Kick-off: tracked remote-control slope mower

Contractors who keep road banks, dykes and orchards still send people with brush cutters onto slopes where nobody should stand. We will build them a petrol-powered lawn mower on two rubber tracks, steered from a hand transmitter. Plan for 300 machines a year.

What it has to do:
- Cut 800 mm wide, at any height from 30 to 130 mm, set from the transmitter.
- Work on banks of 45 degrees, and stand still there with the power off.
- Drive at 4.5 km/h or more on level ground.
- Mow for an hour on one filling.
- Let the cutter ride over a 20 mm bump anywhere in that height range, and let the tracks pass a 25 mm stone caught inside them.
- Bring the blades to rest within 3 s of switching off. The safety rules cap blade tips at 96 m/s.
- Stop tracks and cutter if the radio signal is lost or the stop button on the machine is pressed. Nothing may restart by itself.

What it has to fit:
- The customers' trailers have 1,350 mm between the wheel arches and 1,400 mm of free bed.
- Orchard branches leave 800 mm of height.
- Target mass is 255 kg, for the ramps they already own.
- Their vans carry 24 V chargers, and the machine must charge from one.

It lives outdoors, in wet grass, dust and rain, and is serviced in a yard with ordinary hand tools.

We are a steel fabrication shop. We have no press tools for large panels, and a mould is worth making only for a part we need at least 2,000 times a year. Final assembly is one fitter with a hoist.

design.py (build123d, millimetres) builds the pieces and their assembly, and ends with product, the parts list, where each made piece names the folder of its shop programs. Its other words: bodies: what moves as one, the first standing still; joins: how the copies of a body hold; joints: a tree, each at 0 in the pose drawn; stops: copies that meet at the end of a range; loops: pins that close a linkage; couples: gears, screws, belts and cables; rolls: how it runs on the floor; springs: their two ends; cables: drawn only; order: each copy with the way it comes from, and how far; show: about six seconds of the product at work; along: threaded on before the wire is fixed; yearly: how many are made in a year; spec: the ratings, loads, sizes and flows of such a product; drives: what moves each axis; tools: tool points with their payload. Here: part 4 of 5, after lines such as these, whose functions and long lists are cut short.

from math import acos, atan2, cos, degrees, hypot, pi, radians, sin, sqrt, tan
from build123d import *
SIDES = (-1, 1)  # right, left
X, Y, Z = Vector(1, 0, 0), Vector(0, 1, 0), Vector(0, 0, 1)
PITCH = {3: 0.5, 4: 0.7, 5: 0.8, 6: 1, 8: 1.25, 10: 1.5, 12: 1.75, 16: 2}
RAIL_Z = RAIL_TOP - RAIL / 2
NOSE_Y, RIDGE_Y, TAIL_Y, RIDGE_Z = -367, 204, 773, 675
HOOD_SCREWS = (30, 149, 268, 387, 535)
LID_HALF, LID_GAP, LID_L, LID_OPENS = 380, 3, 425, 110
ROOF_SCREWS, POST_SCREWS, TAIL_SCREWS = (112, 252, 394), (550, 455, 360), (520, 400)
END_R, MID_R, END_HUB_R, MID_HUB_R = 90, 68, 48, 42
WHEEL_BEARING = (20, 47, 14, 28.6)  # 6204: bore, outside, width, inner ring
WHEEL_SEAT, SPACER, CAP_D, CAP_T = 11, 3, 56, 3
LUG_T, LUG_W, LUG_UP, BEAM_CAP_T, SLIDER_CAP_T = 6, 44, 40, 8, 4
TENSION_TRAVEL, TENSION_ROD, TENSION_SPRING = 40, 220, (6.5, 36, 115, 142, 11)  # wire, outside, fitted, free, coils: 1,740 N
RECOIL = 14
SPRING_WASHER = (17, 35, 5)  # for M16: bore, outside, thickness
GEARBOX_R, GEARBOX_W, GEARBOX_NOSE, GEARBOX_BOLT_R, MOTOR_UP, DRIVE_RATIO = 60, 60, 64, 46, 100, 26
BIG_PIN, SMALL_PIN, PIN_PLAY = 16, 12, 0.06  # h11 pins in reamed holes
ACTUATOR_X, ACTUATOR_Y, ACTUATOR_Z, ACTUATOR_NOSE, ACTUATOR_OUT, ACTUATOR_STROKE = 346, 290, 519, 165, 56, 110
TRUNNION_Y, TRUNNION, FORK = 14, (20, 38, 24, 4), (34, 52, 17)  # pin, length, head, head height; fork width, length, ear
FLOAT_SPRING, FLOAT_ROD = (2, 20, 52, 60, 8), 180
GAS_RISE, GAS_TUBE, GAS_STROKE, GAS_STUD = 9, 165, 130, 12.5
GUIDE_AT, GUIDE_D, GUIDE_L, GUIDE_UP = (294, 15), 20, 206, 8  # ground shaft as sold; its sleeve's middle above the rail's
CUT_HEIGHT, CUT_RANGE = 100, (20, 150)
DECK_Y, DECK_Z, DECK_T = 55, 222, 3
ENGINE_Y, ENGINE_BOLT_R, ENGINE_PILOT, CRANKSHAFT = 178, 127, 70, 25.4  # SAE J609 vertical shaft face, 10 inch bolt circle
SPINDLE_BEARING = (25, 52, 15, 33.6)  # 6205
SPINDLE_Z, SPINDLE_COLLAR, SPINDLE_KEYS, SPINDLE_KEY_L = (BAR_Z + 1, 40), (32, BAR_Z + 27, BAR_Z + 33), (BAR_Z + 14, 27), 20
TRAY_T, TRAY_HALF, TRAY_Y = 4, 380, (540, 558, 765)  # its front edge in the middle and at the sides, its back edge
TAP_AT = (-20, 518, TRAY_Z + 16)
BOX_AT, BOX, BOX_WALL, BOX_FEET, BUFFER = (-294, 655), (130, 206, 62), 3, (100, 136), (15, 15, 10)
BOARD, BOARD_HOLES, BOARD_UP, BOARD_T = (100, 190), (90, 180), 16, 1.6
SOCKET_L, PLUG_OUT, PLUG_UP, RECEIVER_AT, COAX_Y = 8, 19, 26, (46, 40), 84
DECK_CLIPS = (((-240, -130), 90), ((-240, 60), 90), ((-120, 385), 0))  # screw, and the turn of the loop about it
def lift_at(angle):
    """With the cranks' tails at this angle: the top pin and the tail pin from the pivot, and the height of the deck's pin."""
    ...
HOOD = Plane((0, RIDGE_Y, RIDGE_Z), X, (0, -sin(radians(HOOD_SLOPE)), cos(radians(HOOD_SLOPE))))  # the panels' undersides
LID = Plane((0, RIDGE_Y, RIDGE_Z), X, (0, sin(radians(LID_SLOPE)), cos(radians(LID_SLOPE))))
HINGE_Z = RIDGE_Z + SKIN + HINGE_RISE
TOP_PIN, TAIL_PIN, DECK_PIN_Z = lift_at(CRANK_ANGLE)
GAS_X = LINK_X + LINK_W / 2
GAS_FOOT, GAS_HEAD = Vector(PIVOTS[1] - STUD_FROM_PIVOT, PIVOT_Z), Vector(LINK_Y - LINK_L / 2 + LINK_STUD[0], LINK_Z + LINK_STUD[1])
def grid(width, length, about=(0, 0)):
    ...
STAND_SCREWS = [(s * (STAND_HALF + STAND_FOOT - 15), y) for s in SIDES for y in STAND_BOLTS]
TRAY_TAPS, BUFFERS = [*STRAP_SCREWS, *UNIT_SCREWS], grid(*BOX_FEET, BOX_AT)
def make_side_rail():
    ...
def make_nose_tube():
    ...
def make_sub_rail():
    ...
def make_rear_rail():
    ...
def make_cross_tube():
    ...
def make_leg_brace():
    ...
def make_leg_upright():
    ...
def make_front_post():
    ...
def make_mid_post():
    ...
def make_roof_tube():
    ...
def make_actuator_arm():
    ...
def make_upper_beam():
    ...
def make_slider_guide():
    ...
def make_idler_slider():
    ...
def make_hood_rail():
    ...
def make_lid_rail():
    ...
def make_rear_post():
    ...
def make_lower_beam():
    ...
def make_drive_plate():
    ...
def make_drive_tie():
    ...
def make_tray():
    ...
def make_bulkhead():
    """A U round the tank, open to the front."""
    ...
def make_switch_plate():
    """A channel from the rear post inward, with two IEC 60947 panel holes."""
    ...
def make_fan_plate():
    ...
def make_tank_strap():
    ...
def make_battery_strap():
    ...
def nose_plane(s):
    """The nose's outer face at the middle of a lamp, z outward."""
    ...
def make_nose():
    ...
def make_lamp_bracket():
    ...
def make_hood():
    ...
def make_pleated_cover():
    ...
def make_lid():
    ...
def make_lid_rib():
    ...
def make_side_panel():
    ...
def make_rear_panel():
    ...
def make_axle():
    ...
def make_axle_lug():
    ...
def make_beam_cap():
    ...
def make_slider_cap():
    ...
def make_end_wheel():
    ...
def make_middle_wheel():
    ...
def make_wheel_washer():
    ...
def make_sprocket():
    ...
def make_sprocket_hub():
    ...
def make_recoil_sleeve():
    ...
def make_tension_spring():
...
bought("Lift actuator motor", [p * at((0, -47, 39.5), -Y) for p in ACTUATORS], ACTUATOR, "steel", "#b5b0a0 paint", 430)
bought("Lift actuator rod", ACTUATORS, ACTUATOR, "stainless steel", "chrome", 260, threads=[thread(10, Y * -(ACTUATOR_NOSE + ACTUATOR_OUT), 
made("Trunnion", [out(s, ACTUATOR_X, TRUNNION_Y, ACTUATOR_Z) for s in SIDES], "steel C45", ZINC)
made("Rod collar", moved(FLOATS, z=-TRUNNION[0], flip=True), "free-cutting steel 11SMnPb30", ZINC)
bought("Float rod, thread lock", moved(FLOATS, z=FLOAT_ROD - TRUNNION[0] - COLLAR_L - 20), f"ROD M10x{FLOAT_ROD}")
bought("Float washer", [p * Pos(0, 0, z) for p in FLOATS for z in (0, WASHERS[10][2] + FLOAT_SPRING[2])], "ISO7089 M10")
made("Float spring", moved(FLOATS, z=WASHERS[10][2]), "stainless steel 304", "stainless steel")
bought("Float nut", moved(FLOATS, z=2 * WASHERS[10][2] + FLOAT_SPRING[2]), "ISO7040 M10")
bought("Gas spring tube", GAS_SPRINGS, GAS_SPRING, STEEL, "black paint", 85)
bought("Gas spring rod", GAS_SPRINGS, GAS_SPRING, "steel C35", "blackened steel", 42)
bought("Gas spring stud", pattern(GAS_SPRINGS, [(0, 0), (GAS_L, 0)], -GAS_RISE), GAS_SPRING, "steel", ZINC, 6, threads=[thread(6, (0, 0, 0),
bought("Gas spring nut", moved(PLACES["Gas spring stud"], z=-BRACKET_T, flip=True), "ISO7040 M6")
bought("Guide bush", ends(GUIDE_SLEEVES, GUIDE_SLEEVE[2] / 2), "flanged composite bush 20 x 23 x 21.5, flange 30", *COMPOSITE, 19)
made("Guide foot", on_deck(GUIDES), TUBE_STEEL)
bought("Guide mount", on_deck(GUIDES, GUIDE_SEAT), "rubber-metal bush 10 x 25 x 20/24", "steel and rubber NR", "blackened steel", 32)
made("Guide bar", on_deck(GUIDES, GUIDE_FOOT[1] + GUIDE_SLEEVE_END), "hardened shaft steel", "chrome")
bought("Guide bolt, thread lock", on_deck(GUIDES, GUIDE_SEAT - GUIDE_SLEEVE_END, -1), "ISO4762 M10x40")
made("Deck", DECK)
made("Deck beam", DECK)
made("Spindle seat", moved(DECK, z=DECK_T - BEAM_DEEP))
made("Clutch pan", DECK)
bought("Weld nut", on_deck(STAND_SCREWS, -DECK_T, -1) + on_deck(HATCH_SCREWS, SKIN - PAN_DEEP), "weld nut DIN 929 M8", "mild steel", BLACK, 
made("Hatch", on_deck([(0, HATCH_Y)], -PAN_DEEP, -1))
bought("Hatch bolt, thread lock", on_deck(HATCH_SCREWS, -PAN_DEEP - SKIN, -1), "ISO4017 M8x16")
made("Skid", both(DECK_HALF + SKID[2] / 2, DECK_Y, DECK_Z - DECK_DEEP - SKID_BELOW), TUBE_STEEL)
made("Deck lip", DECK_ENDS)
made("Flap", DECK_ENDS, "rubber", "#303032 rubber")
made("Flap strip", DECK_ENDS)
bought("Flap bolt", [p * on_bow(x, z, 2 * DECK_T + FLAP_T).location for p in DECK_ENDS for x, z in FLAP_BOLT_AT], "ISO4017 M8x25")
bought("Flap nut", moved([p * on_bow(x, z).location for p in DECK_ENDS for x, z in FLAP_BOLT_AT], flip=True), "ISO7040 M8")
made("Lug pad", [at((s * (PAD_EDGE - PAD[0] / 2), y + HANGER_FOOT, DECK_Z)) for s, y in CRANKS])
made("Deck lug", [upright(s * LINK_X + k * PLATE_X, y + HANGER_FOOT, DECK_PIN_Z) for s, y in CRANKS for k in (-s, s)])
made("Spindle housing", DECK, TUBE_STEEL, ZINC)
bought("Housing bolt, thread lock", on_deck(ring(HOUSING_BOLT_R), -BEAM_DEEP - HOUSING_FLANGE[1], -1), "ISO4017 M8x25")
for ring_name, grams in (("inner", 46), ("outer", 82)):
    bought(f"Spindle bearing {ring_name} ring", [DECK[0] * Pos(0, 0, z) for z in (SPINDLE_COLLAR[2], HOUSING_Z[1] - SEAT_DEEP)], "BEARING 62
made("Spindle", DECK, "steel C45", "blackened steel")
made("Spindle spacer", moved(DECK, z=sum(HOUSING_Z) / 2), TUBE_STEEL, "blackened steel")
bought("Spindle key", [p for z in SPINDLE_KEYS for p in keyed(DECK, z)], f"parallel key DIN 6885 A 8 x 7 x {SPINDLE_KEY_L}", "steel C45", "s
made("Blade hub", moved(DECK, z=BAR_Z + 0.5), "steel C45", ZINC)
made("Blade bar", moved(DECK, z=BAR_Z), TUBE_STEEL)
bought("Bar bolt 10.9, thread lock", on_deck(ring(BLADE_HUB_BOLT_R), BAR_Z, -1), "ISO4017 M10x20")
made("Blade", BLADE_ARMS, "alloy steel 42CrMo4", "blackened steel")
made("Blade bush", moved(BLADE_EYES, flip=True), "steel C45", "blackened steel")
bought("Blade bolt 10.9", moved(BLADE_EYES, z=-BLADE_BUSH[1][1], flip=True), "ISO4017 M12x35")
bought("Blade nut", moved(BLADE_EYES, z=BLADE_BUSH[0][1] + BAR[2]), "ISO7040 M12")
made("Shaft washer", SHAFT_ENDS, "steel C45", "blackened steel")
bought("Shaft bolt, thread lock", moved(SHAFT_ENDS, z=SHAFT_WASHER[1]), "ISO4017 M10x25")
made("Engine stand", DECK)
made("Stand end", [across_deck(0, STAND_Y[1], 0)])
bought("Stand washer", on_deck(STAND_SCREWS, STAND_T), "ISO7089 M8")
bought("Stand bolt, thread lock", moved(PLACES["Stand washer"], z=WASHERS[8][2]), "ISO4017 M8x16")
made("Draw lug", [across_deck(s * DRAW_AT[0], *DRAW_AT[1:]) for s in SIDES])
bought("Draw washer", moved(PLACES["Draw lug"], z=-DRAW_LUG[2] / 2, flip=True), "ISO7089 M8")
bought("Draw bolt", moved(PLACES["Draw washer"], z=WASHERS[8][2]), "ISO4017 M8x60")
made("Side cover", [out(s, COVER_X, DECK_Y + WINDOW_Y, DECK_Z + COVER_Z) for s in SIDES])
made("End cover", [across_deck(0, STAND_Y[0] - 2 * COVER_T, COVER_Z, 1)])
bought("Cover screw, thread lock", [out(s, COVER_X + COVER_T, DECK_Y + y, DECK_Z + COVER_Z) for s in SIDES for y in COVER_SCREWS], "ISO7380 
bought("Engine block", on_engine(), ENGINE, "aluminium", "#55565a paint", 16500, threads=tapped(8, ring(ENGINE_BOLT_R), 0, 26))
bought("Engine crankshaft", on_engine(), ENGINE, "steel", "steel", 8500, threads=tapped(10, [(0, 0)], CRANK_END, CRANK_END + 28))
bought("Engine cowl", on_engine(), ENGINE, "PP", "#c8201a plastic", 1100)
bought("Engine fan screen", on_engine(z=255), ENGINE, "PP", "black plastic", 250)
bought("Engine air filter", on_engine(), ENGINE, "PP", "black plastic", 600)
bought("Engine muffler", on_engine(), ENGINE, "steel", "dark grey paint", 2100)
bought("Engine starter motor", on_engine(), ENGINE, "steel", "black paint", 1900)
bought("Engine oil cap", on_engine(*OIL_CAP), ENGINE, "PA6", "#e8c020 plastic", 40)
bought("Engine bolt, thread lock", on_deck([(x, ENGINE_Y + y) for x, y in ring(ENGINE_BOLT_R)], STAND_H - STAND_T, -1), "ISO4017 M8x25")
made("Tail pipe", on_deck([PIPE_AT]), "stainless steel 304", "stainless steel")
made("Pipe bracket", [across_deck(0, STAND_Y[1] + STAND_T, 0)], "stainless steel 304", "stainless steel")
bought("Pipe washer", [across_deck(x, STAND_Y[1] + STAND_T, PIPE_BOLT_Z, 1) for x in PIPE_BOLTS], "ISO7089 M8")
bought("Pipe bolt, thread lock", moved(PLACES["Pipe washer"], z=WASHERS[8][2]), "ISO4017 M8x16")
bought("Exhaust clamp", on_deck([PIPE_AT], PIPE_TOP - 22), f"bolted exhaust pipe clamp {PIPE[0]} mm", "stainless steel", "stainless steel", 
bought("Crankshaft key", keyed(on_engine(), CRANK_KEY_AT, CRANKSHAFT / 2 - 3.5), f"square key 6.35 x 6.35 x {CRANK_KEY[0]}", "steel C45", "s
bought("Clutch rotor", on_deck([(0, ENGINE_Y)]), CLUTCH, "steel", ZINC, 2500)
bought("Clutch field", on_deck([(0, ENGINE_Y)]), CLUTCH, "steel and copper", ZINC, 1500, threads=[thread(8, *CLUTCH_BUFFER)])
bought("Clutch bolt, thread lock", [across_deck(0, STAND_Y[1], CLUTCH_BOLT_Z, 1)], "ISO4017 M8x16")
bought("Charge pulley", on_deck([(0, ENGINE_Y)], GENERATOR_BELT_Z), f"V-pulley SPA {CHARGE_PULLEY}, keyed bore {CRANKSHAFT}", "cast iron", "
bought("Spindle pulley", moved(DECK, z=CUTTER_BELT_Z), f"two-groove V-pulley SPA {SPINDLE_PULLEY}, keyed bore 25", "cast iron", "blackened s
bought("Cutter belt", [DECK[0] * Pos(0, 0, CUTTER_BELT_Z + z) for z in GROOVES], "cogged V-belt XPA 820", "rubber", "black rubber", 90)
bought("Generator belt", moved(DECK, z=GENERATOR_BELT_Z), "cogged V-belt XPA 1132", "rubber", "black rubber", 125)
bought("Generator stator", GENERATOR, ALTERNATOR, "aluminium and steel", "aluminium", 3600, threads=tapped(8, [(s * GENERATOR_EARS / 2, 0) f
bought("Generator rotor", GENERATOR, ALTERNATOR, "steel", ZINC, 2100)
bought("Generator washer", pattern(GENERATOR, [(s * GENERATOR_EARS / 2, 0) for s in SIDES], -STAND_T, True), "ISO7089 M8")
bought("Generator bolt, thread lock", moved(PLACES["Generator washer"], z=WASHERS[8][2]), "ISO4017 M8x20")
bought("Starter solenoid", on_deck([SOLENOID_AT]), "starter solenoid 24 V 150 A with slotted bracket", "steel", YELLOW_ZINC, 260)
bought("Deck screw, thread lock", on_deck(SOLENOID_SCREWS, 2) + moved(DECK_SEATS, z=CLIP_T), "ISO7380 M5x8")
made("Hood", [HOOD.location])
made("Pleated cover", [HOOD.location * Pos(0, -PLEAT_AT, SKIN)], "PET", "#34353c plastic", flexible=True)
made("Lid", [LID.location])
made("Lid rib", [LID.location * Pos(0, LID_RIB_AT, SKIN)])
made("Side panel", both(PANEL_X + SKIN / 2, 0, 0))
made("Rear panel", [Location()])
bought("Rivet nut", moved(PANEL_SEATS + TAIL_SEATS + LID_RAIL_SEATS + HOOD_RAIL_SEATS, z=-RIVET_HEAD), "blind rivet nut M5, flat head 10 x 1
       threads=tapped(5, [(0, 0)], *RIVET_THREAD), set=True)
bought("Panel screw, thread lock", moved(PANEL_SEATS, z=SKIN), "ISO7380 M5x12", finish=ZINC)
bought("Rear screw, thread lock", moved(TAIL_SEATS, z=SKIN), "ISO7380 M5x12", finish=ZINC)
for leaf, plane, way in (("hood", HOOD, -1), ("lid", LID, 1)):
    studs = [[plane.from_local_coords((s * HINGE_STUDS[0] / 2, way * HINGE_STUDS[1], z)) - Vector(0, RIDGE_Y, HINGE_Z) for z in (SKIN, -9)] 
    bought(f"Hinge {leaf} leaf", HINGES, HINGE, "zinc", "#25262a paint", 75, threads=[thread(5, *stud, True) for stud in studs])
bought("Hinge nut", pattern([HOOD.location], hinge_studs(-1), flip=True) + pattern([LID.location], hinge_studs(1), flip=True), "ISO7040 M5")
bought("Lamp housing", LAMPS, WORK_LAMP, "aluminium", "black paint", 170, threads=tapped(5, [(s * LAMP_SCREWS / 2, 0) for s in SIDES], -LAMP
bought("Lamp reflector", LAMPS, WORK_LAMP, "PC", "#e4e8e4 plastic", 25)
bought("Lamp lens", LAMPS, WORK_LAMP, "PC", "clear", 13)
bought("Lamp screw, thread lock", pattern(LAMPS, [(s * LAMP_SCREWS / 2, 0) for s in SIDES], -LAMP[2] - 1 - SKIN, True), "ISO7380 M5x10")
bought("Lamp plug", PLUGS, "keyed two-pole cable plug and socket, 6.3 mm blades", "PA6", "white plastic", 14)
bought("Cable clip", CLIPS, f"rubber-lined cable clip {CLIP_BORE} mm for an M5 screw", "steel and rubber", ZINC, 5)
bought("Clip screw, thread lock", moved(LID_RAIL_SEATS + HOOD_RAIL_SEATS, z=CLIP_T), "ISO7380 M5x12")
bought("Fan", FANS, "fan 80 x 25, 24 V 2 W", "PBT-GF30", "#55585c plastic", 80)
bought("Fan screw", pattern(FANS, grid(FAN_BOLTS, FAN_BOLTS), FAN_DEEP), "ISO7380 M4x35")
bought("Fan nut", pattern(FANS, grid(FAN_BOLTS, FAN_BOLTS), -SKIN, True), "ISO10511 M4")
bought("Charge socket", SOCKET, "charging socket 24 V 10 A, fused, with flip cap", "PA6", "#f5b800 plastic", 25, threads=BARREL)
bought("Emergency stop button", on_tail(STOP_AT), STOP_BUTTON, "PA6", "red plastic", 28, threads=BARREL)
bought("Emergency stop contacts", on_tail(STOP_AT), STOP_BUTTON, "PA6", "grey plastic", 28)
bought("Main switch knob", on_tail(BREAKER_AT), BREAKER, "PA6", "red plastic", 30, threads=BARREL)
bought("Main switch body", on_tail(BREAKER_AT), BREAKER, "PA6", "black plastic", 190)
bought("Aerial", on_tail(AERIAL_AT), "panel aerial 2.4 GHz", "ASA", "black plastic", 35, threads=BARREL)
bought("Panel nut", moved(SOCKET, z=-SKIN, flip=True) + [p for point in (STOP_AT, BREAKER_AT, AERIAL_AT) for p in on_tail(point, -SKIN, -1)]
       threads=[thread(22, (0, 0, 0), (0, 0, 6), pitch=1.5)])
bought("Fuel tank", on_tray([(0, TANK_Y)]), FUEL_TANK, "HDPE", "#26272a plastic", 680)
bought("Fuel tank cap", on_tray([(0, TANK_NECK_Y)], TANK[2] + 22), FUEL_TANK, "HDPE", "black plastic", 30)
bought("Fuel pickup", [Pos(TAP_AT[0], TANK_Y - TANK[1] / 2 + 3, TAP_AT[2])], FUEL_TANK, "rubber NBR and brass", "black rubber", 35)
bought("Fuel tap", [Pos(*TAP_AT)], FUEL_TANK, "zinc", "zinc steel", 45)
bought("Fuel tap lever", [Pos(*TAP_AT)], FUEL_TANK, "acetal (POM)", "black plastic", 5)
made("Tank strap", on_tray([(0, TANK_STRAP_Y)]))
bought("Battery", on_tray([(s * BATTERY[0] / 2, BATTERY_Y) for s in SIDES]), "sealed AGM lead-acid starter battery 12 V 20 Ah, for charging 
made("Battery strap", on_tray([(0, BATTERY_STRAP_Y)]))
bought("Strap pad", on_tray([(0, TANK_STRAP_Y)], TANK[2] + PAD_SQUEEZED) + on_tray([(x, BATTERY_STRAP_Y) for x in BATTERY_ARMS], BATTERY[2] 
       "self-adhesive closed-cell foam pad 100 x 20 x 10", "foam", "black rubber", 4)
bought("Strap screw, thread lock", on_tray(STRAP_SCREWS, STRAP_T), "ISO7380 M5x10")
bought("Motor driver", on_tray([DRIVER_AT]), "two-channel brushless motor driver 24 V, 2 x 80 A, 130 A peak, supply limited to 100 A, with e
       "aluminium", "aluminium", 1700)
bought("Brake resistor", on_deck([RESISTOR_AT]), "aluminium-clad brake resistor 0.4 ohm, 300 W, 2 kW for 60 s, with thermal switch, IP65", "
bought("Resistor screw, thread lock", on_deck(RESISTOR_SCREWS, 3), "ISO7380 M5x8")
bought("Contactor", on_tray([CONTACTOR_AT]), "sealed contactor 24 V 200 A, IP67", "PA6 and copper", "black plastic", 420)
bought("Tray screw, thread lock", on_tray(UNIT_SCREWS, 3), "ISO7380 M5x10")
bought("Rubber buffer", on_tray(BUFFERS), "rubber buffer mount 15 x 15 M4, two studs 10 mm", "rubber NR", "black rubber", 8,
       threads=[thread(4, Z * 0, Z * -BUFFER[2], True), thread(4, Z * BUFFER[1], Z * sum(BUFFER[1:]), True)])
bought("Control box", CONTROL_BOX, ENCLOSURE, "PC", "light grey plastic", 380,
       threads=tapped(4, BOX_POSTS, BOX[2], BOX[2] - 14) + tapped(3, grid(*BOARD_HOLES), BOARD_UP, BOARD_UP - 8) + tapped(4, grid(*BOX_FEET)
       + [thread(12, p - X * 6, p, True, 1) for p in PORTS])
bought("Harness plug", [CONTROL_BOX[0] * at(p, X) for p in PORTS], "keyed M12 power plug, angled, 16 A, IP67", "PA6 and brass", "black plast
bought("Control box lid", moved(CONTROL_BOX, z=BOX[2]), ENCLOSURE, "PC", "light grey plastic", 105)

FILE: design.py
bought("Box nut", moved(on_tray(BUFFERS), z=-TRAY_T, flip=True), "ISO10511 M4")
bought("Box lid screw", pattern(CONTROL_BOX, BOX_POSTS, BOX[2] + 4), "ISO7380 M4x12")
made("Control board", moved(CONTROL_BOX, z=BOARD_UP), "FR4", "green paint")
bought("Board screw", pattern(CONTROL_BOX, grid(*BOARD_HOLES), BOARD_UP + BOARD_T), "ISO7380 M3x8")
bought("Radio receiver", [CONTROL_BOX[0] * at((BOX_WALL - BOX[0] / 2, *RECEIVER_AT), X, Z)], "radio receiver 2.4 GHz, 5 V, S.BUS, on foam tape", "ABS", "black plastic", 18)


def copies(name, piece):
    return [place * piece for place in PLACES[name]]


if __name__ == "__main__":
    assembly = Compound(children=[
        *copies("Side rail", make_side_rail()),  # Side rail
        *copies("Nose tube", make_nose_tube()),  # Nose tube
        *copies("Sub rail", make_sub_rail()),  # Sub rail
        *copies("Rear rail", make_rear_rail()),  # Rear rail
        *copies("Cross tube", make_cross_tube()),  # Cross tube
        *copies("Drive plate", make_drive_plate()),  # Drive plate
        *copies("Tray", make_tray()),  # Tray
        *copies("Bulkhead", make_bulkhead()),  # Bulkhead
        *copies("Front post", make_front_post()),  # Front post
        *copies("Hood rail", make_hood_rail()),  # Hood rail
        *copies("Lid rail", make_lid_rail()),  # Lid rail
        *copies("Rear post", make_rear_post()),  # Rear post
        *copies("Mid post", make_mid_post()),  # Mid post
        *copies("Roof tube", make_roof_tube()),  # Roof tube
        *copies("Actuator arm", make_actuator_arm()),  # Actuator arm
        *copies("Actuator lug", make_actuator_lug()),  # Actuator lug
        *copies("Pivot bracket", make_pivot_bracket()),  # Pivot bracket
        *copies("Guide plate", make_guide_plate()),  # Guide plate
        *copies("Guide sleeve", make_guide_sleeve()),  # Guide sleeve
        *copies("Fan plate", make_fan_plate()),  # Fan plate
        *copies("Switch plate", make_switch_plate()),  # Switch plate
        *copies("Nose", make_nose()),  # Nose
        *copies("Lamp bracket", make_lamp_bracket()),  # Lamp bracket
        *copies("Leg brace", make_leg_brace()),  # Leg brace
        *copies("Leg upright", make_leg_upright()),  # Leg upright
        *copies("Lower beam", make_lower_beam()),  # Lower beam
        *copies("Upper beam", make_upper_beam()),  # Upper beam
        *copies("Slider guide", make_slider_guide()),  # Slider guide
        *copies("Beam cap", make_beam_cap()),  # Beam cap
        *copies("Axle lug", make_axle_lug()),  # Axle lug
        *copies("Axle", make_axle()),  # Axle
        *copies("Idler slider", make_idler_slider()),  # Idler slider
        *copies("Slider cap", make_slider_cap()),  # Slider cap
        *copies("Slide bush", make_slide_bush()),  # Slide bush
        *copies("Tension washer", make_washer(*SPRING_WASHER)),  # Tension washer
        *copies("Recoil sleeve", make_recoil_sleeve()),  # Recoil sleeve
        *copies("Tension spring", make_tension_spring()),  # Tension spring
        *copies("Tension nut", make_nut(16, NUT_H)),  # Tension nut
        *copies("Tension jam nut", make_nut(16, THIN_NUT_H)),  # Tension jam nut
        *copies("Tension lock nut", make_nut(16, NUT_H)),  # Tension lock nut
        *copies("Tension rod", make_threaded_rod(16, TENSION_ROD)),  # Tension rod
        *copies("End wheel", make_end_wheel()),  # End wheel
        *copies("Middle wheel", make_middle_wheel()),  # Middle wheel
        *copies("Wheel bearing inner ring", make_inner_ring(*WHEEL_BEARING)),  # Wheel bearing inner ring
        *copies("Wheel bearing outer ring", make_outer_ring(*WHEEL_BEARING)),  # Wheel bearing outer ring
        *copies("Wheel spacer", make_washer(20.1, 28, SPACER)),  # Wheel spacer
        *copies("Wheel washer", make_wheel_washer()),  # Wheel washer
        *copies("Wheel bolt, thread lock", make_bolt(10, 20)),  # Wheel bolt, thread lock
        *copies("Rubber track", make_track()),  # Rubber track
        *copies("Gearbox case", make_gearbox_case()),  # Gearbox case
        *copies("Gearbox output shaft", make_gearbox_output()),  # Gearbox output shaft
        *copies("Gearbox input stage", make_gearbox_input()),  # Gearbox input stage
        *copies("Track motor stator", make_motor_stator()),  # Track motor stator
        *copies("Track motor rotor", make_motor_rotor()),  # Track motor rotor
        *copies("Track motor brake", make_motor_brake()),  # Track motor brake
        *copies("Gearbox bolt, thread lock", make_bolt(10, 20)),  # Gearbox bolt, thread lock
        *copies("Drive tie", make_drive_tie()),  # Drive tie
        *copies("Tie bolt, thread lock", make_bolt(8, 16)),  # Tie bolt, thread lock
        *copies("Hub key", make_key(DRIVE_KEY_L)),  # Hub key
        *copies("Sprocket hub", make_sprocket_hub()),  # Sprocket hub
        *copies("Sprocket", make_sprocket()),  # Sprocket
        *copies("Sprocket bolt", make_bolt(10, 40)),  # Sprocket bolt
        *copies("Sprocket nut", make_lock_nut(10)),  # Sprocket nut
        *copies("Hub washer", make_washer(*SPRING_WASHER)),  # Hub washer
        *copies("Castle nut", make_castle_nut()),  # Castle nut
        *copies("Hub split pin", make_split_pin(4, 22)),  # Hub split pin
        *copies("Crank plate", make_crank_plate()),  # Crank plate
        *copies("Crank sleeve", make_crank_sleeve()),  # Crank sleeve
        *copies("Crank bush", make_bush(16, 18, 12, 24, 1)),  # Crank bush
        *copies("Link", make_link()),  # Link
        *copies("Link lug", make_link_lug()),  # Link lug
        *copies("Hanger", make_hanger()),  # Hanger

        *copies("Pivot pin", make_clevis_pin(BIG_PIN, PIVOT_PIN_L)),  # Pivot pin
        *copies("Pivot split pin", make_split_pin(4, BIG_PIN)),  # Pivot split pin
        *copies("Pivot washer", make_washer(*WASHERS[16])),  # Pivot washer
        *copies("Link pin", make_clevis_pin(BIG_PIN, TOP_PIN_L)),  # Link pin
        *copies("Link split pin", make_split_pin(4, BIG_PIN)),  # Link split pin
        *copies("Hanger pin", make_clevis_pin(SMALL_PIN, TAIL_PIN_L)),  # Hanger pin
        *copies("Hanger split pin", make_split_pin(3.2, SMALL_PIN)),  # Hanger split pin
        *copies("Hanger washer", make_washer(*WASHERS[12])),  # Hanger washer
        *copies("Actuator pin", make_clevis_pin(SMALL_PIN, ACTUATOR_PIN_L)),  # Actuator pin
        *copies("Actuator split pin", make_split_pin(3.2, SMALL_PIN)),  # Actuator split pin
        *copies("Actuator washer", make_washer(*WASHERS[12])),  # Actuator washer
        *copies("Lift actuator housing", make_actuator_housing()),  # Lift actuator housing
        *copies("Lift actuator motor", make_actuator_motor()),  # Lift actuator motor
        *copies("Lift actuator rod", make_actuator_rod()),  # Lift actuator rod
        *copies("Trunnion", make_trunnion()),  # Trunnion
        *copies("Rod collar", make_rod_collar()),  # Rod collar
        *copies("Float rod, thread lock", make_threaded_rod(10, FLOAT_ROD)),  # Float rod, thread lock
        *copies("Float washer", make_washer(*WASHERS[10])),  # Float washer
        *copies("Float spring", make_float_spring()),  # Float spring
        *copies("Float nut", make_lock_nut(10)),  # Float nut
        *copies("Gas spring tube", make_gas_tube()),  # Gas spring tube
        *copies("Gas spring rod", make_gas_rod()),  # Gas spring rod
        *copies("Gas spring stud", make_ball_stud()),  # Gas spring stud
        *copies("Gas spring nut", make_lock_nut(6)),  # Gas spring nut
        *copies("Guide bush", make_bush(20, 23, 21.5, 30, 1.5)),  # Guide bush
        *copies("Guide foot", make_guide_foot()),  # Guide foot
        *copies("Guide mount", make_guide_mount()),  # Guide mount
        *copies("Guide bar", make_guide_bar()),  # Guide bar
        *copies("Guide bolt, thread lock", make_cap_screw(10, 40)),  # Guide bolt, thread lock
        *copies("Deck", make_deck()),  # Deck
        *copies("Deck beam", make_deck_beam()),  # Deck beam
        *copies("Spindle seat", make_spindle_seat()),  # Spindle seat
        *copies("Clutch pan", make_clutch_pan()),  # Clutch pan
        *copies("Weld nut", make_weld_nut()),  # Weld nut
        *copies("Hatch", make_hatch()),  # Hatch
        *copies("Hatch bolt, thread lock", make_bolt(8, 16)),  # Hatch bolt, thread lock
        *copies("Skid", make_skid()),  # Skid
        *copies("Deck lip", make_deck_lip()),  # Deck lip
        *copies("Flap", make_flap()),  # Flap
        *copies("Flap strip", make_flap_strip()),  # Flap strip
        *copies("Flap bolt", make_bolt(8, 25)),  # Flap bolt
        *copies("Flap nut", make_lock_nut(8)),  # Flap nut
        *copies("Lug pad", make_lug_pad()),  # Lug pad
        *copies("Deck lug", make_deck_lug()),  # Deck lug
        *copies("Spindle housing", make_spindle_housing()),  # Spindle housing
        *copies("Housing bolt, thread lock", make_bolt(8, 25)),  # Housing bolt, thread lock
        *copies("Spindle bearing inner ring", make_inner_ring(*SPINDLE_BEARING)),  # Spindle bearing inner ring
        *copies("Spindle bearing outer ring", make_outer_ring(*SPINDLE_BEARING)),  # Spindle bearing outer ring
        *copies("Spindle", make_spindle()),  # Spindle
        *copies("Spindle spacer", make_spindle_spacer()),  # Spindle spacer
        *copies("Spindle key", make_key(SPINDLE_KEY_L)),  # Spindle key
        *copies("Blade hub", make_blade_hub()),  # Blade hub
        *copies("Blade bar", make_blade_bar()),  # Blade bar
        *copies("Bar bolt 10.9, thread lock", make_bolt(10, 20)),  # Bar bolt 10.9, thread lock
        *copies("Blade", make_blade()),  # Blade
        *copies("Blade bush", make_blade_bush()),  # Blade bush
        *copies("Blade bolt 10.9", make_bolt(12, 35)),  # Blade bolt 10.9
        *copies("Blade nut", make_lock_nut(12)),  # Blade nut
        *copies("Shaft washer", make_shaft_washer()),  # Shaft washer
        *copies("Shaft bolt, thread lock", make_bolt(10, 25)),  # Shaft bolt, thread lock
        *copies("Engine stand", make_engine_stand()),  # Engine stand
        *copies("Stand end", make_stand_end()),  # Stand end
        *copies("Stand washer", make_washer(*WASHERS[8])),  # Stand washer
        *copies("Stand bolt, thread lock", make_bolt(8, 16)),  # Stand bolt, thread lock
        *copies("Draw lug", make_draw_lug()),  # Draw lug
        *copies("Draw washer", make_washer(*WASHERS[8])),  # Draw washer
        *copies("Draw bolt", make_bolt(8, 60)),  # Draw bolt
        *copies("Side cover", make_side_cover()),  # Side cover
        *copies("End cover", make_end_cover()),  # End cover
        *copies("Cover screw, thread lock", make_button_screw(5, 8)),  # Cover screw, thread lock
        *copies("Engine block", make_engine_block()),  # Engine block
        *copies("Engine crankshaft", make_crankshaft()),  # Engine crankshaft
        *copies("Engine cowl", make_engine_cowl()),  # Engine cowl
        *copies("Engine fan screen", make_fan_screen()),  # Engine fan screen
        *copies("Engine air filter", make_air_filter()),  # Engine air filter
        *copies("Engine muffler", make_muffler()),  # Engine muffler
        *copies("Engine starter motor", make_starter_motor()),  # Engine starter motor
        *copies("Engine oil cap", make_oil_cap()),  # Engine oil cap
        *copies("Engine bolt, thread lock", make_bolt(8, 25)),  # Engine bolt, thread lock
        *copies("Tail pipe", make_tail_pipe()),  # Tail pipe
        *copies("Pipe bracket", make_pipe_bracket()),  # Pipe bracket
        *copies("Pipe washer", make_washer(*WASHERS[8])),  # Pipe washer
        *copies("Pipe bolt, thread lock", make_bolt(8, 16)),  # Pipe bolt, thread lock
        *copies("Exhaust clamp", make_exhaust_clamp()),  # Exhaust clamp
        *copies("Crankshaft key", make_key(*CRANK_KEY)),  # Crankshaft key
        *copies("Clutch rotor", make_clutch_rotor()),  # Clutch rotor
        *copies("Clutch field", make_clutch_field()),  # Clutch field
        *copies("Clutch bolt, thread lock", make_bolt(8, 16)),  # Clutch bolt, thread lock
        *copies("Charge pulley", make_charge_pulley()),  # Charge pulley
        *copies("Spindle pulley", make_spindle_pulley()),  # Spindle pulley
        *copies("Cutter belt", make_cutter_belt()),  # Cutter belt
        *copies("Generator belt", make_generator_belt()),  # Generator belt
        *copies("Generator stator", make_generator()),  # Generator stator
        *copies("Generator rotor", make_generator_rotor()),  # Generator rotor
        *copies("Generator washer", make_washer(*WASHERS[8])),  # Generator washer
        *copies("Generator bolt, thread lock", make_bolt(8, 20)),  # Generator bolt, thread lock
        *copies("Starter solenoid", make_solenoid()),  # Starter solenoid
        *copies("Deck screw, thread lock", make_button_screw(5, 8)),  # Deck screw, thread lock
        *copies("Hood", make_hood()),  # Hood
        *copies("Pleated cover", make_pleated_cover()),  # Pleated cover
        *copies("Lid", make_lid()),  # Lid
        *copies("Lid rib", make_lid_rib()),  # Lid rib
        *copies("Side panel", make_side_panel()),  # Side panel
        *copies("Rear panel", make_rear_panel()),  # Rear panel
        *copies("Rivet nut", make_rivet_nut()),  # Rivet nut
        *copies("Panel screw, thread lock", make_button_screw(5, 12)),  # Panel screw, thread lock
        *copies("Rear screw, thread lock", make_button_screw(5, 12)),  # Rear screw, thread lock
        *copies("Hinge hood leaf", make_hinge_hood_leaf()),  # Hinge hood leaf
        *copies("Hinge lid leaf", make_hinge_lid_leaf()),  # Hinge lid leaf
        *copies("Hinge nut", make_lock_nut(5)),  # Hinge nut
        *copies("Lamp housing", make_lamp_housing()),  # Lamp housing
        *copies("Lamp reflector", make_lamp_reflector()),  # Lamp reflector
        *copies("Lamp lens", make_lamp_lens()),  # Lamp lens
        *copies("Lamp screw, thread lock", make_button_screw(5, 10)),  # Lamp screw, thread lock
        *copies("Lamp plug", make_lamp_plug()),  # Lamp plug
        *copies("Cable clip", make_cable_clip()),  # Cable clip
        *copies("Clip screw, thread lock", make_button_screw(5, 12)),  # Clip screw, thread lock
        *copies("Fan", make_fan()),  # Fan
        *copies("Fan screw", make_button_screw(4, 35)),  # Fan screw
        *copies("Fan nut", make_lock_nut(4)),  # Fan nut
        *copies("Charge socket", make_charge_socket()),  # Charge socket
        *copies("Emergency stop button", make_stop_button()),  # Emergency stop button
        *copies("Emergency stop contacts", make_contact_block()),  # Emergency stop contacts
        *copies("Main switch knob", make_breaker_knob()),  # Main switch knob
        *copies("Main switch body", make_breaker_body()),  # Main switch body
        *copies("Aerial", make_aerial()),  # Aerial
        *copies("Panel nut", make_panel_nut()),  # Panel nut
        *copies("Fuel tank", make_fuel_tank()),  # Fuel tank
        *copies("Fuel tank cap", make_tank_cap()),  # Fuel tank cap
        *copies("Fuel pickup", make_fuel_pickup()),  # Fuel pickup
        *copies("Fuel tap", make_fuel_tap()),  # Fuel tap
        *copies("Fuel tap lever", make_fuel_tap_lever()),  # Fuel tap lever
        *copies("Tank strap", make_tank_strap()),  # Tank strap
        *copies("Battery", make_battery()),  # Battery
        *copies("Battery strap", make_battery_strap()),  # Battery strap
        *copies("Strap pad", make_strap_pad()),  # Strap pad
        *copies("Strap screw, thread lock", make_button_screw(5, 10)),  # Strap screw, thread lock
        *copies("Motor driver", make_motor_driver()),  # Motor driver
        *copies("Brake resistor", make_brake_resistor()),  # Brake resistor
        *copies("Resistor screw, thread lock", make_button_screw(5, 8)),  # Resistor screw, thread lock
        *copies("Contactor", make_contactor()),  # Contactor
        *copies("Tray screw, thread lock", make_button_screw(5, 10)),  # Tray screw, thread lock
        *copies("Rubber buffer", make_rubber_buffer()),  # Rubber buffer
        *copies("Control box", make_control_box()),  # Control box
        *copies("Harness plug", make_harness_plug()),  # Harness plug
        *copies("Control box lid", make_box_lid()),  # Control box lid
        *copies("Box nut", make_lock_nut(4)),  # Box nut
        *copies("Box lid screw", make_button_screw(4, 12)),  # Box lid screw
        *copies("Control board", make_control_board()),  # Control board
        *copies("Board screw", make_button_screw(3, 8)),  # Board screw
        *copies("Radio receiver", make_receiver()),  # Radio receiver
    ])


# ---- The product
SIDE_NAMES = ("right", "left")
STATION_NAMES = ("idler", "front roller", "rear roller", "rear wheel")


def every(*names):
    return [f"{name}-{k + 1}" for name in names for k in range(len(PLACES[name]))]


def share(k, of, *names):
    """The k-th of so many equal shares of each piece's copies."""
    return [copy for name in names for copy in every(name)[k * len(PLACES[name]) // of:(k + 1) * len(PLACES[name]) // of]]


def one(name, k=0):
    return every(name)[k]

def joined(how, *couples):
    """Joins copy to copy; where one piece has more copies, they are shared out evenly."""
    lists = [[every(p) if isinstance(p, str) else p for p in couple] for couple in couples]
    return [[a[k * len(a) // n], b[k * len(b) // n], how] for a, b in lists for n in [max(len(a), len(b))] for k in range(n)]


def picked(name, *numbers):
    return [one(name, k) for k in numbers]


WHEEL_COPIES = [one("End wheel" if w[2] == END_R else "Middle wheel", sum(v[2] == w[2] for v in WHEELS[:k])) for k, w in enumerate(WHEELS)]
WHEEL_JOINTS = [f"{side} {station} {place}" for side in SIDE_NAMES for station in STATION_NAMES for place in ("outer", "inner")]
AXLE_STACK = ("Wheel bearing inner ring", "Wheel spacer", "Wheel washer", "Wheel bolt, thread lock")
GEAR_MOTOR_PARTS = ("Gearbox case", "Gearbox output shaft", "Gearbox input stage", "Track motor stator", "Track motor rotor", "Track motor brake")
ENGINE_PARTS = ("Engine block", "Engine crankshaft", "Engine cowl", "Engine fan screen", "Engine air filter", "Engine muffler", "Engine starter motor", "Engine oil cap")
HANGER_PIN_SET = ("Hanger pin", "Hanger washer", "Hanger split pin")
SPRING_STACK = ("Tension jam nut", "Tension nut", "Tension washer", "Tension spring", "Recoil sleeve")
CLIPS_ON_RAILS, CLIPS_ON_DECK = every("Cable clip")[:-len(DECK_CLIPS)], every("Cable clip")[-len(DECK_CLIPS):]
STAND_NUTS, HATCH_NUTS = every("Weld nut")[:len(STAND_SCREWS)], every("Weld nut")[len(STAND_SCREWS):]
LIFT_RANGE = [height - CUT_HEIGHT for height in CUT_RANGE]


def actuator_at(lift):
    """How far the actuators stand out from their drawn length with the deck this much higher."""
    angle = min((k / 20 for k in range(-1200, 1200)), key=lambda a: abs(lift_at(a)[2] - DECK_PIN_Z - lift))
    return round((Vector(ACTUATOR_Y - TRUNNION_Y, 0) + TOP_PIN - lift_at(angle)[0]).length - ACTUATOR_Y + TRUNNION_Y, 1)


STROKE = [actuator_at(lift) for lift in LIFT_RANGE]


def joint(name, kind, on, where, axis, **more):
    return {"name": name, "type": kind, "on": on, "moves": name, "at": list(where), "axis": list(axis), **more}


bodies = {
    "frame": every("Side rail"),
    "deck": every("Deck", "Deck beam", "Spindle seat", "Clutch pan", "Weld nut", "Hatch", "Hatch bolt, thread lock", "Skid", "Deck lip", "Flap", "Flap strip", "Flap bolt", "Flap nut",
                  "Lug pad", "Deck lug", "Guide foot", "Guide mount", "Guide bar", "Guide bolt, thread lock", "Spindle housing", "Housing bolt, thread lock", "Spindle bearing outer ring",
                  "Engine stand", "Stand end", "Stand washer", "Stand bolt, thread lock", "Draw lug", "Draw washer", "Draw bolt", "Side cover", "End cover", "Cover screw, thread lock",
                  *(part for part in ENGINE_PARTS if part != "Engine crankshaft"), "Engine bolt, thread lock", "Tail pipe", "Pipe bracket", "Pipe washer", "Pipe bolt, thread lock",
                  "Exhaust clamp", "Clutch field", "Clutch bolt, thread lock", "Cutter belt", "Generator belt", "Generator stator", "Generator washer", "Generator bolt, thread lock", "Starter solenoid",
                  "Deck screw, thread lock", "Brake resistor", "Resistor screw, thread lock") + share(1, 2, *HANGER_PIN_SET) + CLIPS_ON_DECK,
    "cutter": every("Spindle", "Spindle bearing inner ring", "Spindle spacer", "Spindle key", "Spindle pulley", "Blade hub", "Blade bar", "Bar bolt 10.9, thread lock", "Blade bush",
                    "Blade bolt 10.9", "Blade nut") + picked("Shaft washer", 0, 1) + picked("Shaft bolt, thread lock", 0, 1),
    **{f"blade {k + 1}": [blade] for k, blade in enumerate(every("Blade"))},
    "crankshaft": every("Engine crankshaft", "Crankshaft key", "Clutch rotor", "Charge pulley") + share(2, 3, "Shaft washer", "Shaft bolt, thread lock"),
    "generator": every("Generator rotor"),
    "lid": every("Lid", "Lid rib", "Hinge lid leaf") + share(1, 2, "Hinge nut"),
    "fuel tap": every("Fuel tap lever"),
}
joints = [
    joint("deck", "slide", "frame", (0, GUIDE_AT[1], RAIL_Z), Z, range=LIFT_RANGE),
    joint("cutter", "hinge", "deck", (0, DECK_Y, DECK_Z), -Z),
    *(joint(f"blade {k + 1}", "hinge", "cutter", eye.position, -Z, holds_by="load") for k, eye in enumerate(BLADE_EYES)),
    joint("crankshaft", "hinge", "deck", (0, DECK_Y + ENGINE_Y, DECK_Z), -Z),
    joint("generator", "hinge", "deck", GENERATOR[0].position, -Z),
    # the hinges' 9 N m hold the lid wherever it is over 45 degrees open
    joint("lid", "hinge", "frame", (0, RIDGE_Y, HINGE_Z), X, range=[0, LID_OPENS], holds_by=["Hinge hood leaf-1", "Hinge lid leaf-1"]),
    joint("fuel tap", "hinge", "frame", TAP_AT, Z, range=[0, 90], holds_by=["Fuel tap-1", "Fuel tap lever-1"]),
]
couples = [
    {"follows": "crankshaft", "drive": "cutter", "between": ["Clutch rotor-1", "Spindle pulley-1"], "belt": "Cutter belt-1"},  # with the clutch on
    {"follows": "generator", "drive": "crankshaft", "between": ["Generator rotor-1", "Charge pulley-1"], "belt": "Generator belt-1"},
]
stops = [{"joint": "lid", "at": LID_OPENS, "between": ["Hinge lid leaf-1", "Hinge hood leaf-1"]}]
drives = [{"joint": "cutter", "by": ["Engine block-1", "Engine crankshaft-1"], "rated": 48, "peak": 52, "speed": 13440, "brake": True}]
loops, springs = [], []
for k, (s, side) in enumerate(zip(SIDES, SIDE_NAMES)):
    track, rotor, carrier, nut = f"{side} track", f"{side} motor rotor", f"{side} tensioner", f"{side} tension nut"
    bodies[track] = share(k, 2, "Gearbox output shaft", "Hub key", "Sprocket hub", "Sprocket", "Sprocket bolt", "Sprocket nut", "Hub washer", "Castle nut", "Hub split pin")
    bodies[rotor] = share(k, 2, "Track motor rotor", "Gearbox input stage")
    bodies[carrier] = share(k, 2, "Idler slider", "Slider cap", "Recoil sleeve") + share(2 * k, 4, "Axle lug") + share(4 * k, 8, "Axle", *AXLE_STACK)
    bodies[nut] = share(k, 2, "Tension washer", "Tension nut", "Tension jam nut")  # the jam nut is slackened first
    backed_off = 360 * (TENSION_TRAVEL - RECOIL) / PITCH[16]
    joints += [
        joint(track, "hinge", "frame", SHAFTS[k].position, X),
        joint(rotor, "hinge", "frame", MOTORS[k].position, X),
        joint(nut, "screw", "frame", TENSIONERS[k].position, Y, pitch=PITCH[16], range=[0, backed_off]),
        joint(carrier, "slide", "frame", TENSIONERS[k].position, Y, range=[0, TENSION_TRAVEL], after={nut: backed_off}),
    ]
    couples.append({"follows": rotor, "drive": track, "ratio": DRIVE_RATIO, "between": share(k, 2, "Gearbox input stage", "Gearbox output shaft"), "unit": True})
    drives.append({"joint": track, "by": share(k, 2, "Track motor stator", "Track motor rotor"), "rated": 124, "peak": 200, "speed": 690, "brake": True})
    stops.append({"joint": carrier, "at": TENSION_TRAVEL, "between": [one("Recoil sleeve", k), one("Tension washer", k)]})
    foot = PLACES["Tension spring"][k].position
    springs.append({"copy": one("Tension spring", k), "from": [carrier, list(foot)], "to": [nut, list(foot + Y * TENSION_SPRING[2])]})
    for w in range(8 * k, 8 * k + 8):
        bodies[WHEEL_JOINTS[w]] = [WHEEL_COPIES[w], *share(w, 16, "Wheel bearing outer ring")]
        joints.append(joint(WHEEL_JOINTS[w], "hinge", carrier if w % 8 < 2 else "frame", WHEEL_AT[w].position, X))
        couples.append({"follows": WHEEL_JOINTS[w], "drive": track, "between": [WHEEL_COPIES[w], one("Sprocket", k)], "belt": one("Rubber track", k)})

    link, actuator, lift, gas, gas_rod = f"{side} link", f"{side} actuator", f"{side} lift", f"{side} gas spring", f"{side} gas rod"
    for c, end in zip((2 * k, 2 * k + 1), ("front", "rear")):
        crank, hanger = f"{side} {end} crank", f"{side} {end} hanger"
        bodies[crank] = share(c, 4, "Crank plate", "Crank sleeve", "Crank bush") + share(c, 8, *HANGER_PIN_SET)
        bodies[hanger] = share(c, 4, "Hanger")
        joints += [joint(crank, "hinge", "frame", PIVOT_PINS[c].position, X), joint(hanger, "hinge", crank, TAIL_PINS[c].position, X)]
        loops.append({"between": [hanger, "deck"], "at": list(DECK_PINS[c].position), "axis": list(X)})
    bodies[link] = share(k, 2, "Link", "Link lug", "Link pin", "Link split pin") + share(2 * k + 1, 4, "Gas spring stud", "Gas spring nut")
    bodies[actuator] = share(k, 2, "Lift actuator housing", "Lift actuator motor")
    bodies[lift] = share(k, 2, "Lift actuator rod", "Trunnion", "Rod collar", "Float rod, thread lock", "Float washer", "Float spring", "Float nut")
    bodies[gas], bodies[gas_rod] = share(k, 2, "Gas spring tube"), share(k, 2, "Gas spring rod")
    joints += [
        joint(link, "hinge", f"{side} front crank", TOP_PINS[2 * k].position, X),
        joint(actuator, "hinge", "frame", ACTUATORS[k].position, X),
        joint(lift, "slide", actuator, ACTUATORS[k].position, -Y, range=STROKE),
        joint(gas, "hinge", "frame", GAS_SPRINGS[k].position, X),
        joint(gas_rod, "slide", gas, GAS_SPRINGS[k].position, (0, GAS_WAY.X, GAS_WAY.Y)),
    ]
    loops += [
        {"between": [link, f"{side} rear crank"], "at": list(TOP_PINS[2 * k + 1].position), "axis": list(X)},
        {"between": [lift, link], "at": list(PLACES["Trunnion"][k].position), "axis": list(X)},
        {"between": [gas_rod, link], "at": [s * (GAS_X + GAS_RISE), GAS_HEAD.X, GAS_HEAD.Y], "axis": list(X)},
    ]
    drives.append({"joint": lift, "by": share(k, 2, "Lift actuator housing", "Lift actuator rod"), "rated": 2000, "peak": 2500, "speed": 10, "brake": True})

# MAG fillet welds, stitched on sheet
joins = joined(
    "weld", ("Side rail", "Nose tube"), (["Nose tube-1"], ["Nose tube-2"]), ("Sub rail", "Side rail"), ("Drive plate", "Side rail"), ("Drive plate", "Sub rail"),
    ("Drive plate", "Rear rail"), ("Rear rail", ["Cross tube-1"]), ("Rear rail", ["Cross tube-2"]), ("Tray", "Cross tube"), ("Front post", "Side rail"),
    ("Front post", "Hood rail"), ("Hood rail", "Lid rail"), ("Lid rail", "Rear post"), ("Rear post", "Rear rail"), ("Mid post", "Side rail"), ("Mid post", "Lid rail"),
    ("Lid rail", ["Roof tube-1"]), ("Lid rail", ["Roof tube-2"]), ("Actuator arm", "Mid post"), ("Actuator lug", "Actuator arm"), ("Pivot bracket", "Side rail"),
    ("Guide plate", "Side rail"), ("Guide sleeve", "Guide plate"), ("Fan plate", "Rear post"), ("Nose", "Nose tube"), ("Nose", "Front post"), ("Lamp bracket", "Nose"),
    ("Leg brace", "Sub rail"), ("Leg brace", "Leg upright"), ("Leg upright", "Lower beam"), ("Upper beam", "Lower beam"), ("Slider guide", "Lower beam"),
    ("Beam cap", "Upper beam"), (picked("Axle lug", 2, 3, 6, 7), "Upper beam"), (picked("Axle lug", 0, 1, 4, 5), "Idler slider"), ("Axle lug", picked("Axle", 0, 3, 4, 7)),
    (picked("Axle", 1, 2, 5, 6), "Lower beam"), ("Slider cap", "Idler slider"), ("Link lug", "Link"), ("Crank plate", every("Crank sleeve")[::2]),
    ("Crank plate", every("Crank sleeve")[1::2]), ("Deck lip", "Deck"), ("Lug pad", "Deck"), ("Deck lug", "Lug pad"), ("Lid rib", "Lid"), ("Bulkhead", "Tray"), ("Switch plate", "Rear post"),
    ("Deck beam", "Deck"), ("Spindle seat", "Deck beam"), ("Clutch pan", "Deck"), ("Clutch pan", "Deck beam"), (STAND_NUTS, "Deck"), (HATCH_NUTS, "Clutch pan"), ("Skid", "Deck"),
    ("Guide foot", "Deck"), ("Draw lug", "Deck"), ("Stand end", "Engine stand"), ("Pipe bracket", "Tail pipe"))
joins += joined("press", ("Wheel bearing outer ring", WHEEL_COPIES), ("Crank bush", "Crank sleeve"), ("Guide bush", "Guide sleeve"), ("Guide mount", "Guide foot"),
                ("Spindle bearing outer ring", "Spindle housing"))
joins += joined("snap", ("Slide bush", "Slider guide")) + joined("clamp", ("Exhaust clamp", "Tail pipe"))

RIVETED = [one(rail, k) for k in range(2) for rail, screws in (("Hood rail", HOOD_SCREWS), ("Lid rail", ROOF_SCREWS), ("Rear post", POST_SCREWS)) for _ in screws]
RIVETED += [*picked("Rear post", 0, 0, 1, 1), *picked("Lid rail", 0, 0, 1, 1), *picked("Hood rail", 0, 0, 1, 1)]
joins += joined("stake", ("Rivet nut", RIVETED))
joins += joined("glue", ("Pleated cover", "Hood"), ("Radio receiver", "Control box"), (["Strap pad-1"], "Tank strap"), (picked("Strap pad", 1, 2), "Battery strap"))


def put(copies, way=Z, travel=60, **more):
    return {"put": every(copies) if isinstance(copies, str) else copies, "from": list(way), "travel": travel, **more}


def put_along(copies, *moves):
    return {"put": every(copies) if isinstance(copies, str) else copies, "path": [list(move) for move in moves]}


def way_of(copy, axis=Z):
    name, _, number = copy.rpartition("-")
    plane = Plane(PLACES[name][int(number) - 1])
    return plane.x_dir * axis.X + plane.y_dir * axis.Y + plane.z_dir * axis.Z


def fit(*pieces, travel=40, axis=Z):
    """Each copy goes in along its own axis; copies that come the same way share a step."""
    steps = []
    for piece in pieces:
        ways = {}
        for copy in every(piece) if isinstance(piece, str) else piece:
            ways.setdefault(tuple(round(v, 5) + 0 for v in way_of(copy, axis)), []).append(copy)
        steps += [put(group, way, travel) for way, group in ways.items()]
    return steps


def sideways(*pieces, travel=60, way=1):
    return [put(share(k, 2, piece), X * s * way, travel) for piece in pieces for k, s in enumerate(SIDES)]


def group(name, *steps):
    return {"group": name, "steps": [step for part in steps for step in (part if isinstance(part, list) else [part])]}


def laid_on(piece):
    return [{"put": [copy], "in_place": "wound"} for copy in every(piece)]


def slid_out(piece, k, of, first, *rest):
    """A washer that leaves its pin's end by the first distance, then by the other moves."""
    return [put_along([copy], way_of(copy) * -first, *rest) for copy in share(k, of, piece)]


order = [
    # the frame is welded in a jig
    group("nose", put("Nose"), fit("Lamp bracket")),
    put("Side rail"), put(["Nose tube-1"]), put(["Nose tube-2"]), put("Sub rail", -Z), *sideways("Drive plate"), put("Rear rail"), put("Cross tube"), put("Tray"), put("Bulkhead"),
    *sideways("Guide plate", way=-1), put("Guide sleeve", Z, 70), put("Pivot bracket"), put("Front post"), put(["@nose"], -Y), put("Mid post"), put("Rear post"),
    put("Actuator arm", Y), put("Actuator lug", -Y), *sideways("Fan plate", way=-1), put("Switch plate", Y), put("Hood rail"), put("Lid rail"), put("Roof tube"),
    *sideways("Leg brace", "Leg upright", "Lower beam", "Upper beam", "Slider guide"), put("Beam cap", -Y, 20), put(picked("Axle lug", 2, 3, 6, 7), -Z),
    *fit(picked("Axle", 1, 2, 3, 5, 6, 7), travel=130),
    *fit("Guide bush", "Rivet nut", travel=25), *fit("Slide bush"),

    # track drives
    group("tank", put(every("Fuel tank", "Fuel tank cap", "Fuel pickup", "Fuel tap", "Fuel tap lever")), put(["Strap pad-1"]), put("Tank strap", Z, 240)), put_along(["@tank"], Y * -130, Z * 400),
    *(put_along(share(k, 2, *GEAR_MOTOR_PARTS), X * -s * 200, Z * 420) for k, s in enumerate(SIDES)), *fit("Gearbox bolt, thread lock"), put("Drive tie", -Z, 380),
    *(put_along([copy], way_of(copy) * 20, Z * -340) for copy in every("Tie bolt, thread lock")),
    *(group(f"{side} sprocket", put(share(k, 2, "Sprocket hub")), put(share(k, 2, "Sprocket"), X * -s), fit(share(k, 2, "Sprocket bolt"), share(k, 2, "Sprocket nut"), travel=50))
      for k, (s, side) in enumerate(zip(SIDES, SIDE_NAMES))),
    *fit("Hub key", travel=15), *(put([f"@{side} sprocket"], X * s, 100) for s, side in zip(SIDES, SIDE_NAMES)), *fit("Hub washer", "Castle nut"), *fit("Hub split pin", axis=Y),

    # tensioners and wheels
    *(group(f"{side} idler carrier", put(share(k, 2, "Idler slider")), put(share(k, 2, "Slider cap"), Y), put(share(2 * k, 4, "Axle lug"), -Z), fit(share(4 * k, 8, "Axle"), travel=130))
      for k, side in enumerate(SIDE_NAMES)),
    # each spring is strung on its rod on the bench and laid in; the rod is screwed into the beam's cap by its two locked nuts
    *(group(f"{side} spring", put(share(k, 2, "Tension rod")), put(share(k, 2, "Tension lock nut"), Y), [put(share(k, 2, piece), -Y, 160) for piece in SPRING_STACK])
      for k, side in enumerate(SIDE_NAMES)),
    *(put_along([f"@{side} spring"], Y * -(BEAM_CAP_T + 0.5), Z * 45, X * s * 60) for s, side in zip(SIDES, SIDE_NAMES)), put([f"@{side} idler carrier" for side in SIDE_NAMES], -Y, 150),
    *(group(WHEEL_JOINTS[w], put([WHEEL_COPIES[w]]), put(share(2 * w, 32, "Wheel bearing inner ring", "Wheel bearing outer ring"), -way_of(WHEEL_COPIES[w])),
            fit(share(2 * w, 32, "Wheel spacer")), put(share(2 * w + 1, 32, "Wheel bearing inner ring", "Wheel bearing outer ring"), way_of(WHEEL_COPIES[w]))) for w in range(len(WHEELS))),
    *(put([f"@{WHEEL_JOINTS[w]}"], way_of(WHEEL_COPIES[w]), 80) for w in range(len(WHEELS))),
    *fit(every("Wheel spacer")[1::2], "Wheel washer", "Wheel bolt, thread lock"),

    # the deck is built on the bench and raised into the frame
    group("cutter spindle", put("Spindle housing"), [put(share(0, 2, "Spindle bearing inner ring", "Spindle bearing outer ring"), -Z), put("Spindle spacer", Z, 90),
          put(share(1, 2, "Spindle bearing inner ring", "Spindle bearing outer ring")), put("Spindle", -Z, 130)], fit("Spindle key", travel=15)),
    group("blade rotor", put("Blade hub"), put("Blade bar", -Z), fit("Bar bolt 10.9, thread lock"), put("Blade", -Z), put("Blade bush", -Z), fit("Blade bolt 10.9", "Blade nut")),
    group("tail pipe", put("Tail pipe"), put("Pipe bracket", -Z), put("Exhaust clamp")),
    group("engine", put("Engine stand"), put("Stand end", Y), put(every(*ENGINE_PARTS), Z, 120), fit("Engine bolt, thread lock"), put(every("Generator stator", "Generator rotor")),
          fit("Generator washer", "Generator bolt, thread lock"), fit("Crankshaft key", travel=15), put("Charge pulley", -Z, 120), laid_on("Generator belt"),
          put(every("Clutch rotor", "Clutch field"), -Z, 100), fit(["Shaft washer-3"], ["Shaft bolt, thread lock-3"], "Clutch bolt, thread lock"),
          put(["@tail pipe"], -Z), fit("Pipe washer", "Pipe bolt, thread lock")),
    group("deck beam", put("Deck beam"), put("Spindle seat")),
    group("clutch pan", put("Clutch pan"), fit(HATCH_NUTS)),
    group("deck", put("Deck"), fit(STAND_NUTS), put(["@deck beam"], -Z, 140), put(["@clutch pan"], -Z, 140), fit("Deck lip", axis=-Y), sideways("Skid"), put("Lug pad"), put("Deck lug"),
          put("Guide foot"), put("Draw lug"), fit("Flap", "Flap strip", axis=-Y), fit("Flap bolt", "Flap nut", travel=30),
          put("Guide mount"), put(["@cutter spindle"], -Z, 120), fit("Housing bolt, thread lock"),
          put("Hanger"), fit(share(1, 2, "Hanger pin")), fit(share(1, 2, "Hanger washer"), axis=-Z), fit(share(1, 2, "Hanger split pin"), axis=Y),
          put("Spindle pulley"), fit(["Shaft washer-2"], ["Shaft bolt, thread lock-2"]), put(["@engine"], Z, 100), laid_on("Cutter belt"), fit("Draw washer", "Draw bolt", travel=70),
          fit("Stand washer", "Stand bolt, thread lock", travel=30), [put_along(share(k, 2, "Side cover"), X * s * 20, Z * 20, Y * -760) for k, s in enumerate(SIDES)], put("End cover", -Y),
          fit("Cover screw, thread lock", travel=20),
          put("Hatch", -Z, 100), fit("Hatch bolt, thread lock"), put("Starter solenoid"), put("Brake resistor"), fit(CLIPS_ON_DECK, "Deck screw, thread lock", "Resistor screw, thread lock"),
          put("Guide bar"), fit("Guide bolt, thread lock", travel=140), put(["@blade rotor"], -Z), fit(["Shaft washer-1"], ["Shaft bolt, thread lock-1"])),
    put(["@deck"], -Z, 600),

    # deck lift
    *(group(f"crank {c + 1}", put([one("Crank sleeve", 2 * c), one("Crank sleeve", 2 * c + 1)]), put([one("Crank plate", 2 * c)], X * -s, 30), put([one("Crank plate", 2 * c + 1)], X * s, 30),
            fit(share(c, 4, "Crank bush"), travel=20)) for c, (s, _) in enumerate(CRANKS)),
    *(put_along([f"@crank {c + 1}"], Z * 42, X * s * 200) for c, (s, _) in enumerate(CRANKS)), *fit("Pivot pin", travel=100), *fit(share(0, 2, "Hanger pin"), travel=80),
    *slid_out("Pivot washer", 0, 1, 14, Y * -20, Z * 320), *slid_out("Hanger washer", 0, 2, 22, Z * 320), *fit("Pivot split pin", share(0, 2, "Hanger split pin"), axis=Y, travel=320),
    *(group(f"{side} link", put(share(k, 2, "Link")), put(share(k, 2, "Link lug"))) for k, side in enumerate(SIDE_NAMES)),
    *(put_along([f"@{side} link"], Z * 36, X * s * 120) for s, side in zip(SIDES, SIDE_NAMES)), *fit("Link pin", travel=70), *fit("Link split pin", axis=Y), *fit("Trunnion", travel=50),
    *(put_along(share(k, 2, "Lift actuator housing", "Lift actuator motor", "Lift actuator rod"), Y * -26, X * s * 140) for k, s in enumerate(SIDES)),
    *fit("Actuator pin", travel=45), *slid_out("Actuator washer", 0, 1, 12, Z * 60, Y * 100), *fit("Actuator split pin", axis=Y, travel=200),
    put("Rod collar", Z, 40), put("Float rod, thread lock", -Y, 120),
    put(every("Float washer")[::2], -Y, 100), put("Float spring", -Y, 100), put(every("Float washer")[1::2], -Y), put("Float nut", -Y),
    *(put_along(share(k, 2, "Gas spring tube", "Gas spring rod", "Gas spring stud"), X * s * 14, Z * 30, X * s * 60) for k, s in enumerate(SIDES)),
    *(put_along([one("Gas spring nut", 2 * k)], X * -s * 70, Z * 300) for k, s in enumerate(SIDES)),
    *(put_along([one("Gas spring nut", 2 * k + 1)], X * -s * 12, Z * -38, X * s * 300) for k, s in enumerate(SIDES)),

    # electrics, panels and tracks
    put(every("Emergency stop button", "Main switch knob", "Aerial"), Y), *(put_along([nut], Y * -20, Z * -70, Y * 60) for nut in picked("Panel nut", 1, 2, 3)),
    *(put_along(piece, Y * -6, Z * -70, Y * 120) for piece in ("Emergency stop contacts", "Main switch body")),
    put("Motor driver", Y, 260), put("Contactor", Y, 260), put_along("Tray screw, thread lock", Z * 90, Y * 220),
    group("batteries", put(["Battery-1"]), put(["Battery-2"]), put(picked("Strap pad", 1, 2)), put("Battery strap", Z, 200)), put(["@batteries"], Y, 120), *fit("Strap screw, thread lock"),
    group("control box", put("Control box"), put("Control board", Z, 70), fit("Board screw", travel=70), put_along("Radio receiver", X * 4, Z * 60), put("Control box lid"),
          fit("Box lid screw"), put("Rubber buffer", -Z)),
    put_along(["@control box"], Z * 12, Y * 260), *fit("Box nut", travel=350), put_along("Harness plug", X * 10, Z * 60, Y * 240), *fit("Fan", "Fan screw"), *fit("Fan nut", travel=12),
    *(put([clip], way_of(screw), 200) for clip, screw in zip(CLIPS_ON_RAILS, every("Clip screw, thread lock"))), *fit("Clip screw, thread lock", travel=500),
    *(put(share(k, 2, "Lamp housing", "Lamp reflector", "Lamp lens"), nose_plane(s).z_dir) for k, s in enumerate(SIDES)), *fit("Lamp screw, thread lock", travel=20), *sideways("Lamp plug"),
    put("Rear panel", Y, 180), *fit("Rear screw, thread lock"),
    group("lid", put("Lid"), put("Lid rib", LID.z_dir)),
    group("hood", put("Hood"), put("Pleated cover", HOOD.z_dir), put(every("Hinge hood leaf", "Hinge lid leaf"), HOOD.z_dir), fit(share(0, 2, "Hinge nut")), put(["@lid"], -LID.z_dir),
          fit(share(1, 2, "Hinge nut"))),
    put(["@hood"], Z, 100),
    group("right panel", put(["Side panel-1"]), fit("Charge socket", ["Panel nut-1"])),
    put(["@right panel"], -X, 200), put(["Side panel-2"], X, 200), *fit("Panel screw, thread lock", travel=12), *laid_on("Rubber track"),
]


def cable(d, finish, *corners):
    """A cable through these corners, rounded to four diameters; a corner that is not on the frame names its body first."""
    corners = [(c[0], Vector(c[1:])) if isinstance(c[0], str) else ("frame", Vector(c)) for c in corners]
    legs = [b - a for (_, a), (_, b) in zip(corners, corners[1:])]
    through = [[corners[0][0], corners[0][1], legs[0]]]
    for k, (body, corner) in enumerate(corners[1:-1]):
        before, after = legs[k], legs[k + 1]
        room = min(before.length * (0.47 if k else 0.95), after.length * (0.47 if k < len(legs) - 2 else 0.95))
        cut = min(room, 4 * d * max(tan(radians(before.get_angle(after)) / 2), 0.6))
        through += [[body, corner - before.normalized() * cut, before], [body, corner + after.normalized() * cut, after]]
    through.append([corners[-1][0], corners[-1][1], legs[-1]])
    return {"d": d, "finish": finish, "through": [[body, [round(v, 2) for v in p], [round(v, 4) for v in way.normalized()]] for body, p, way in through]}
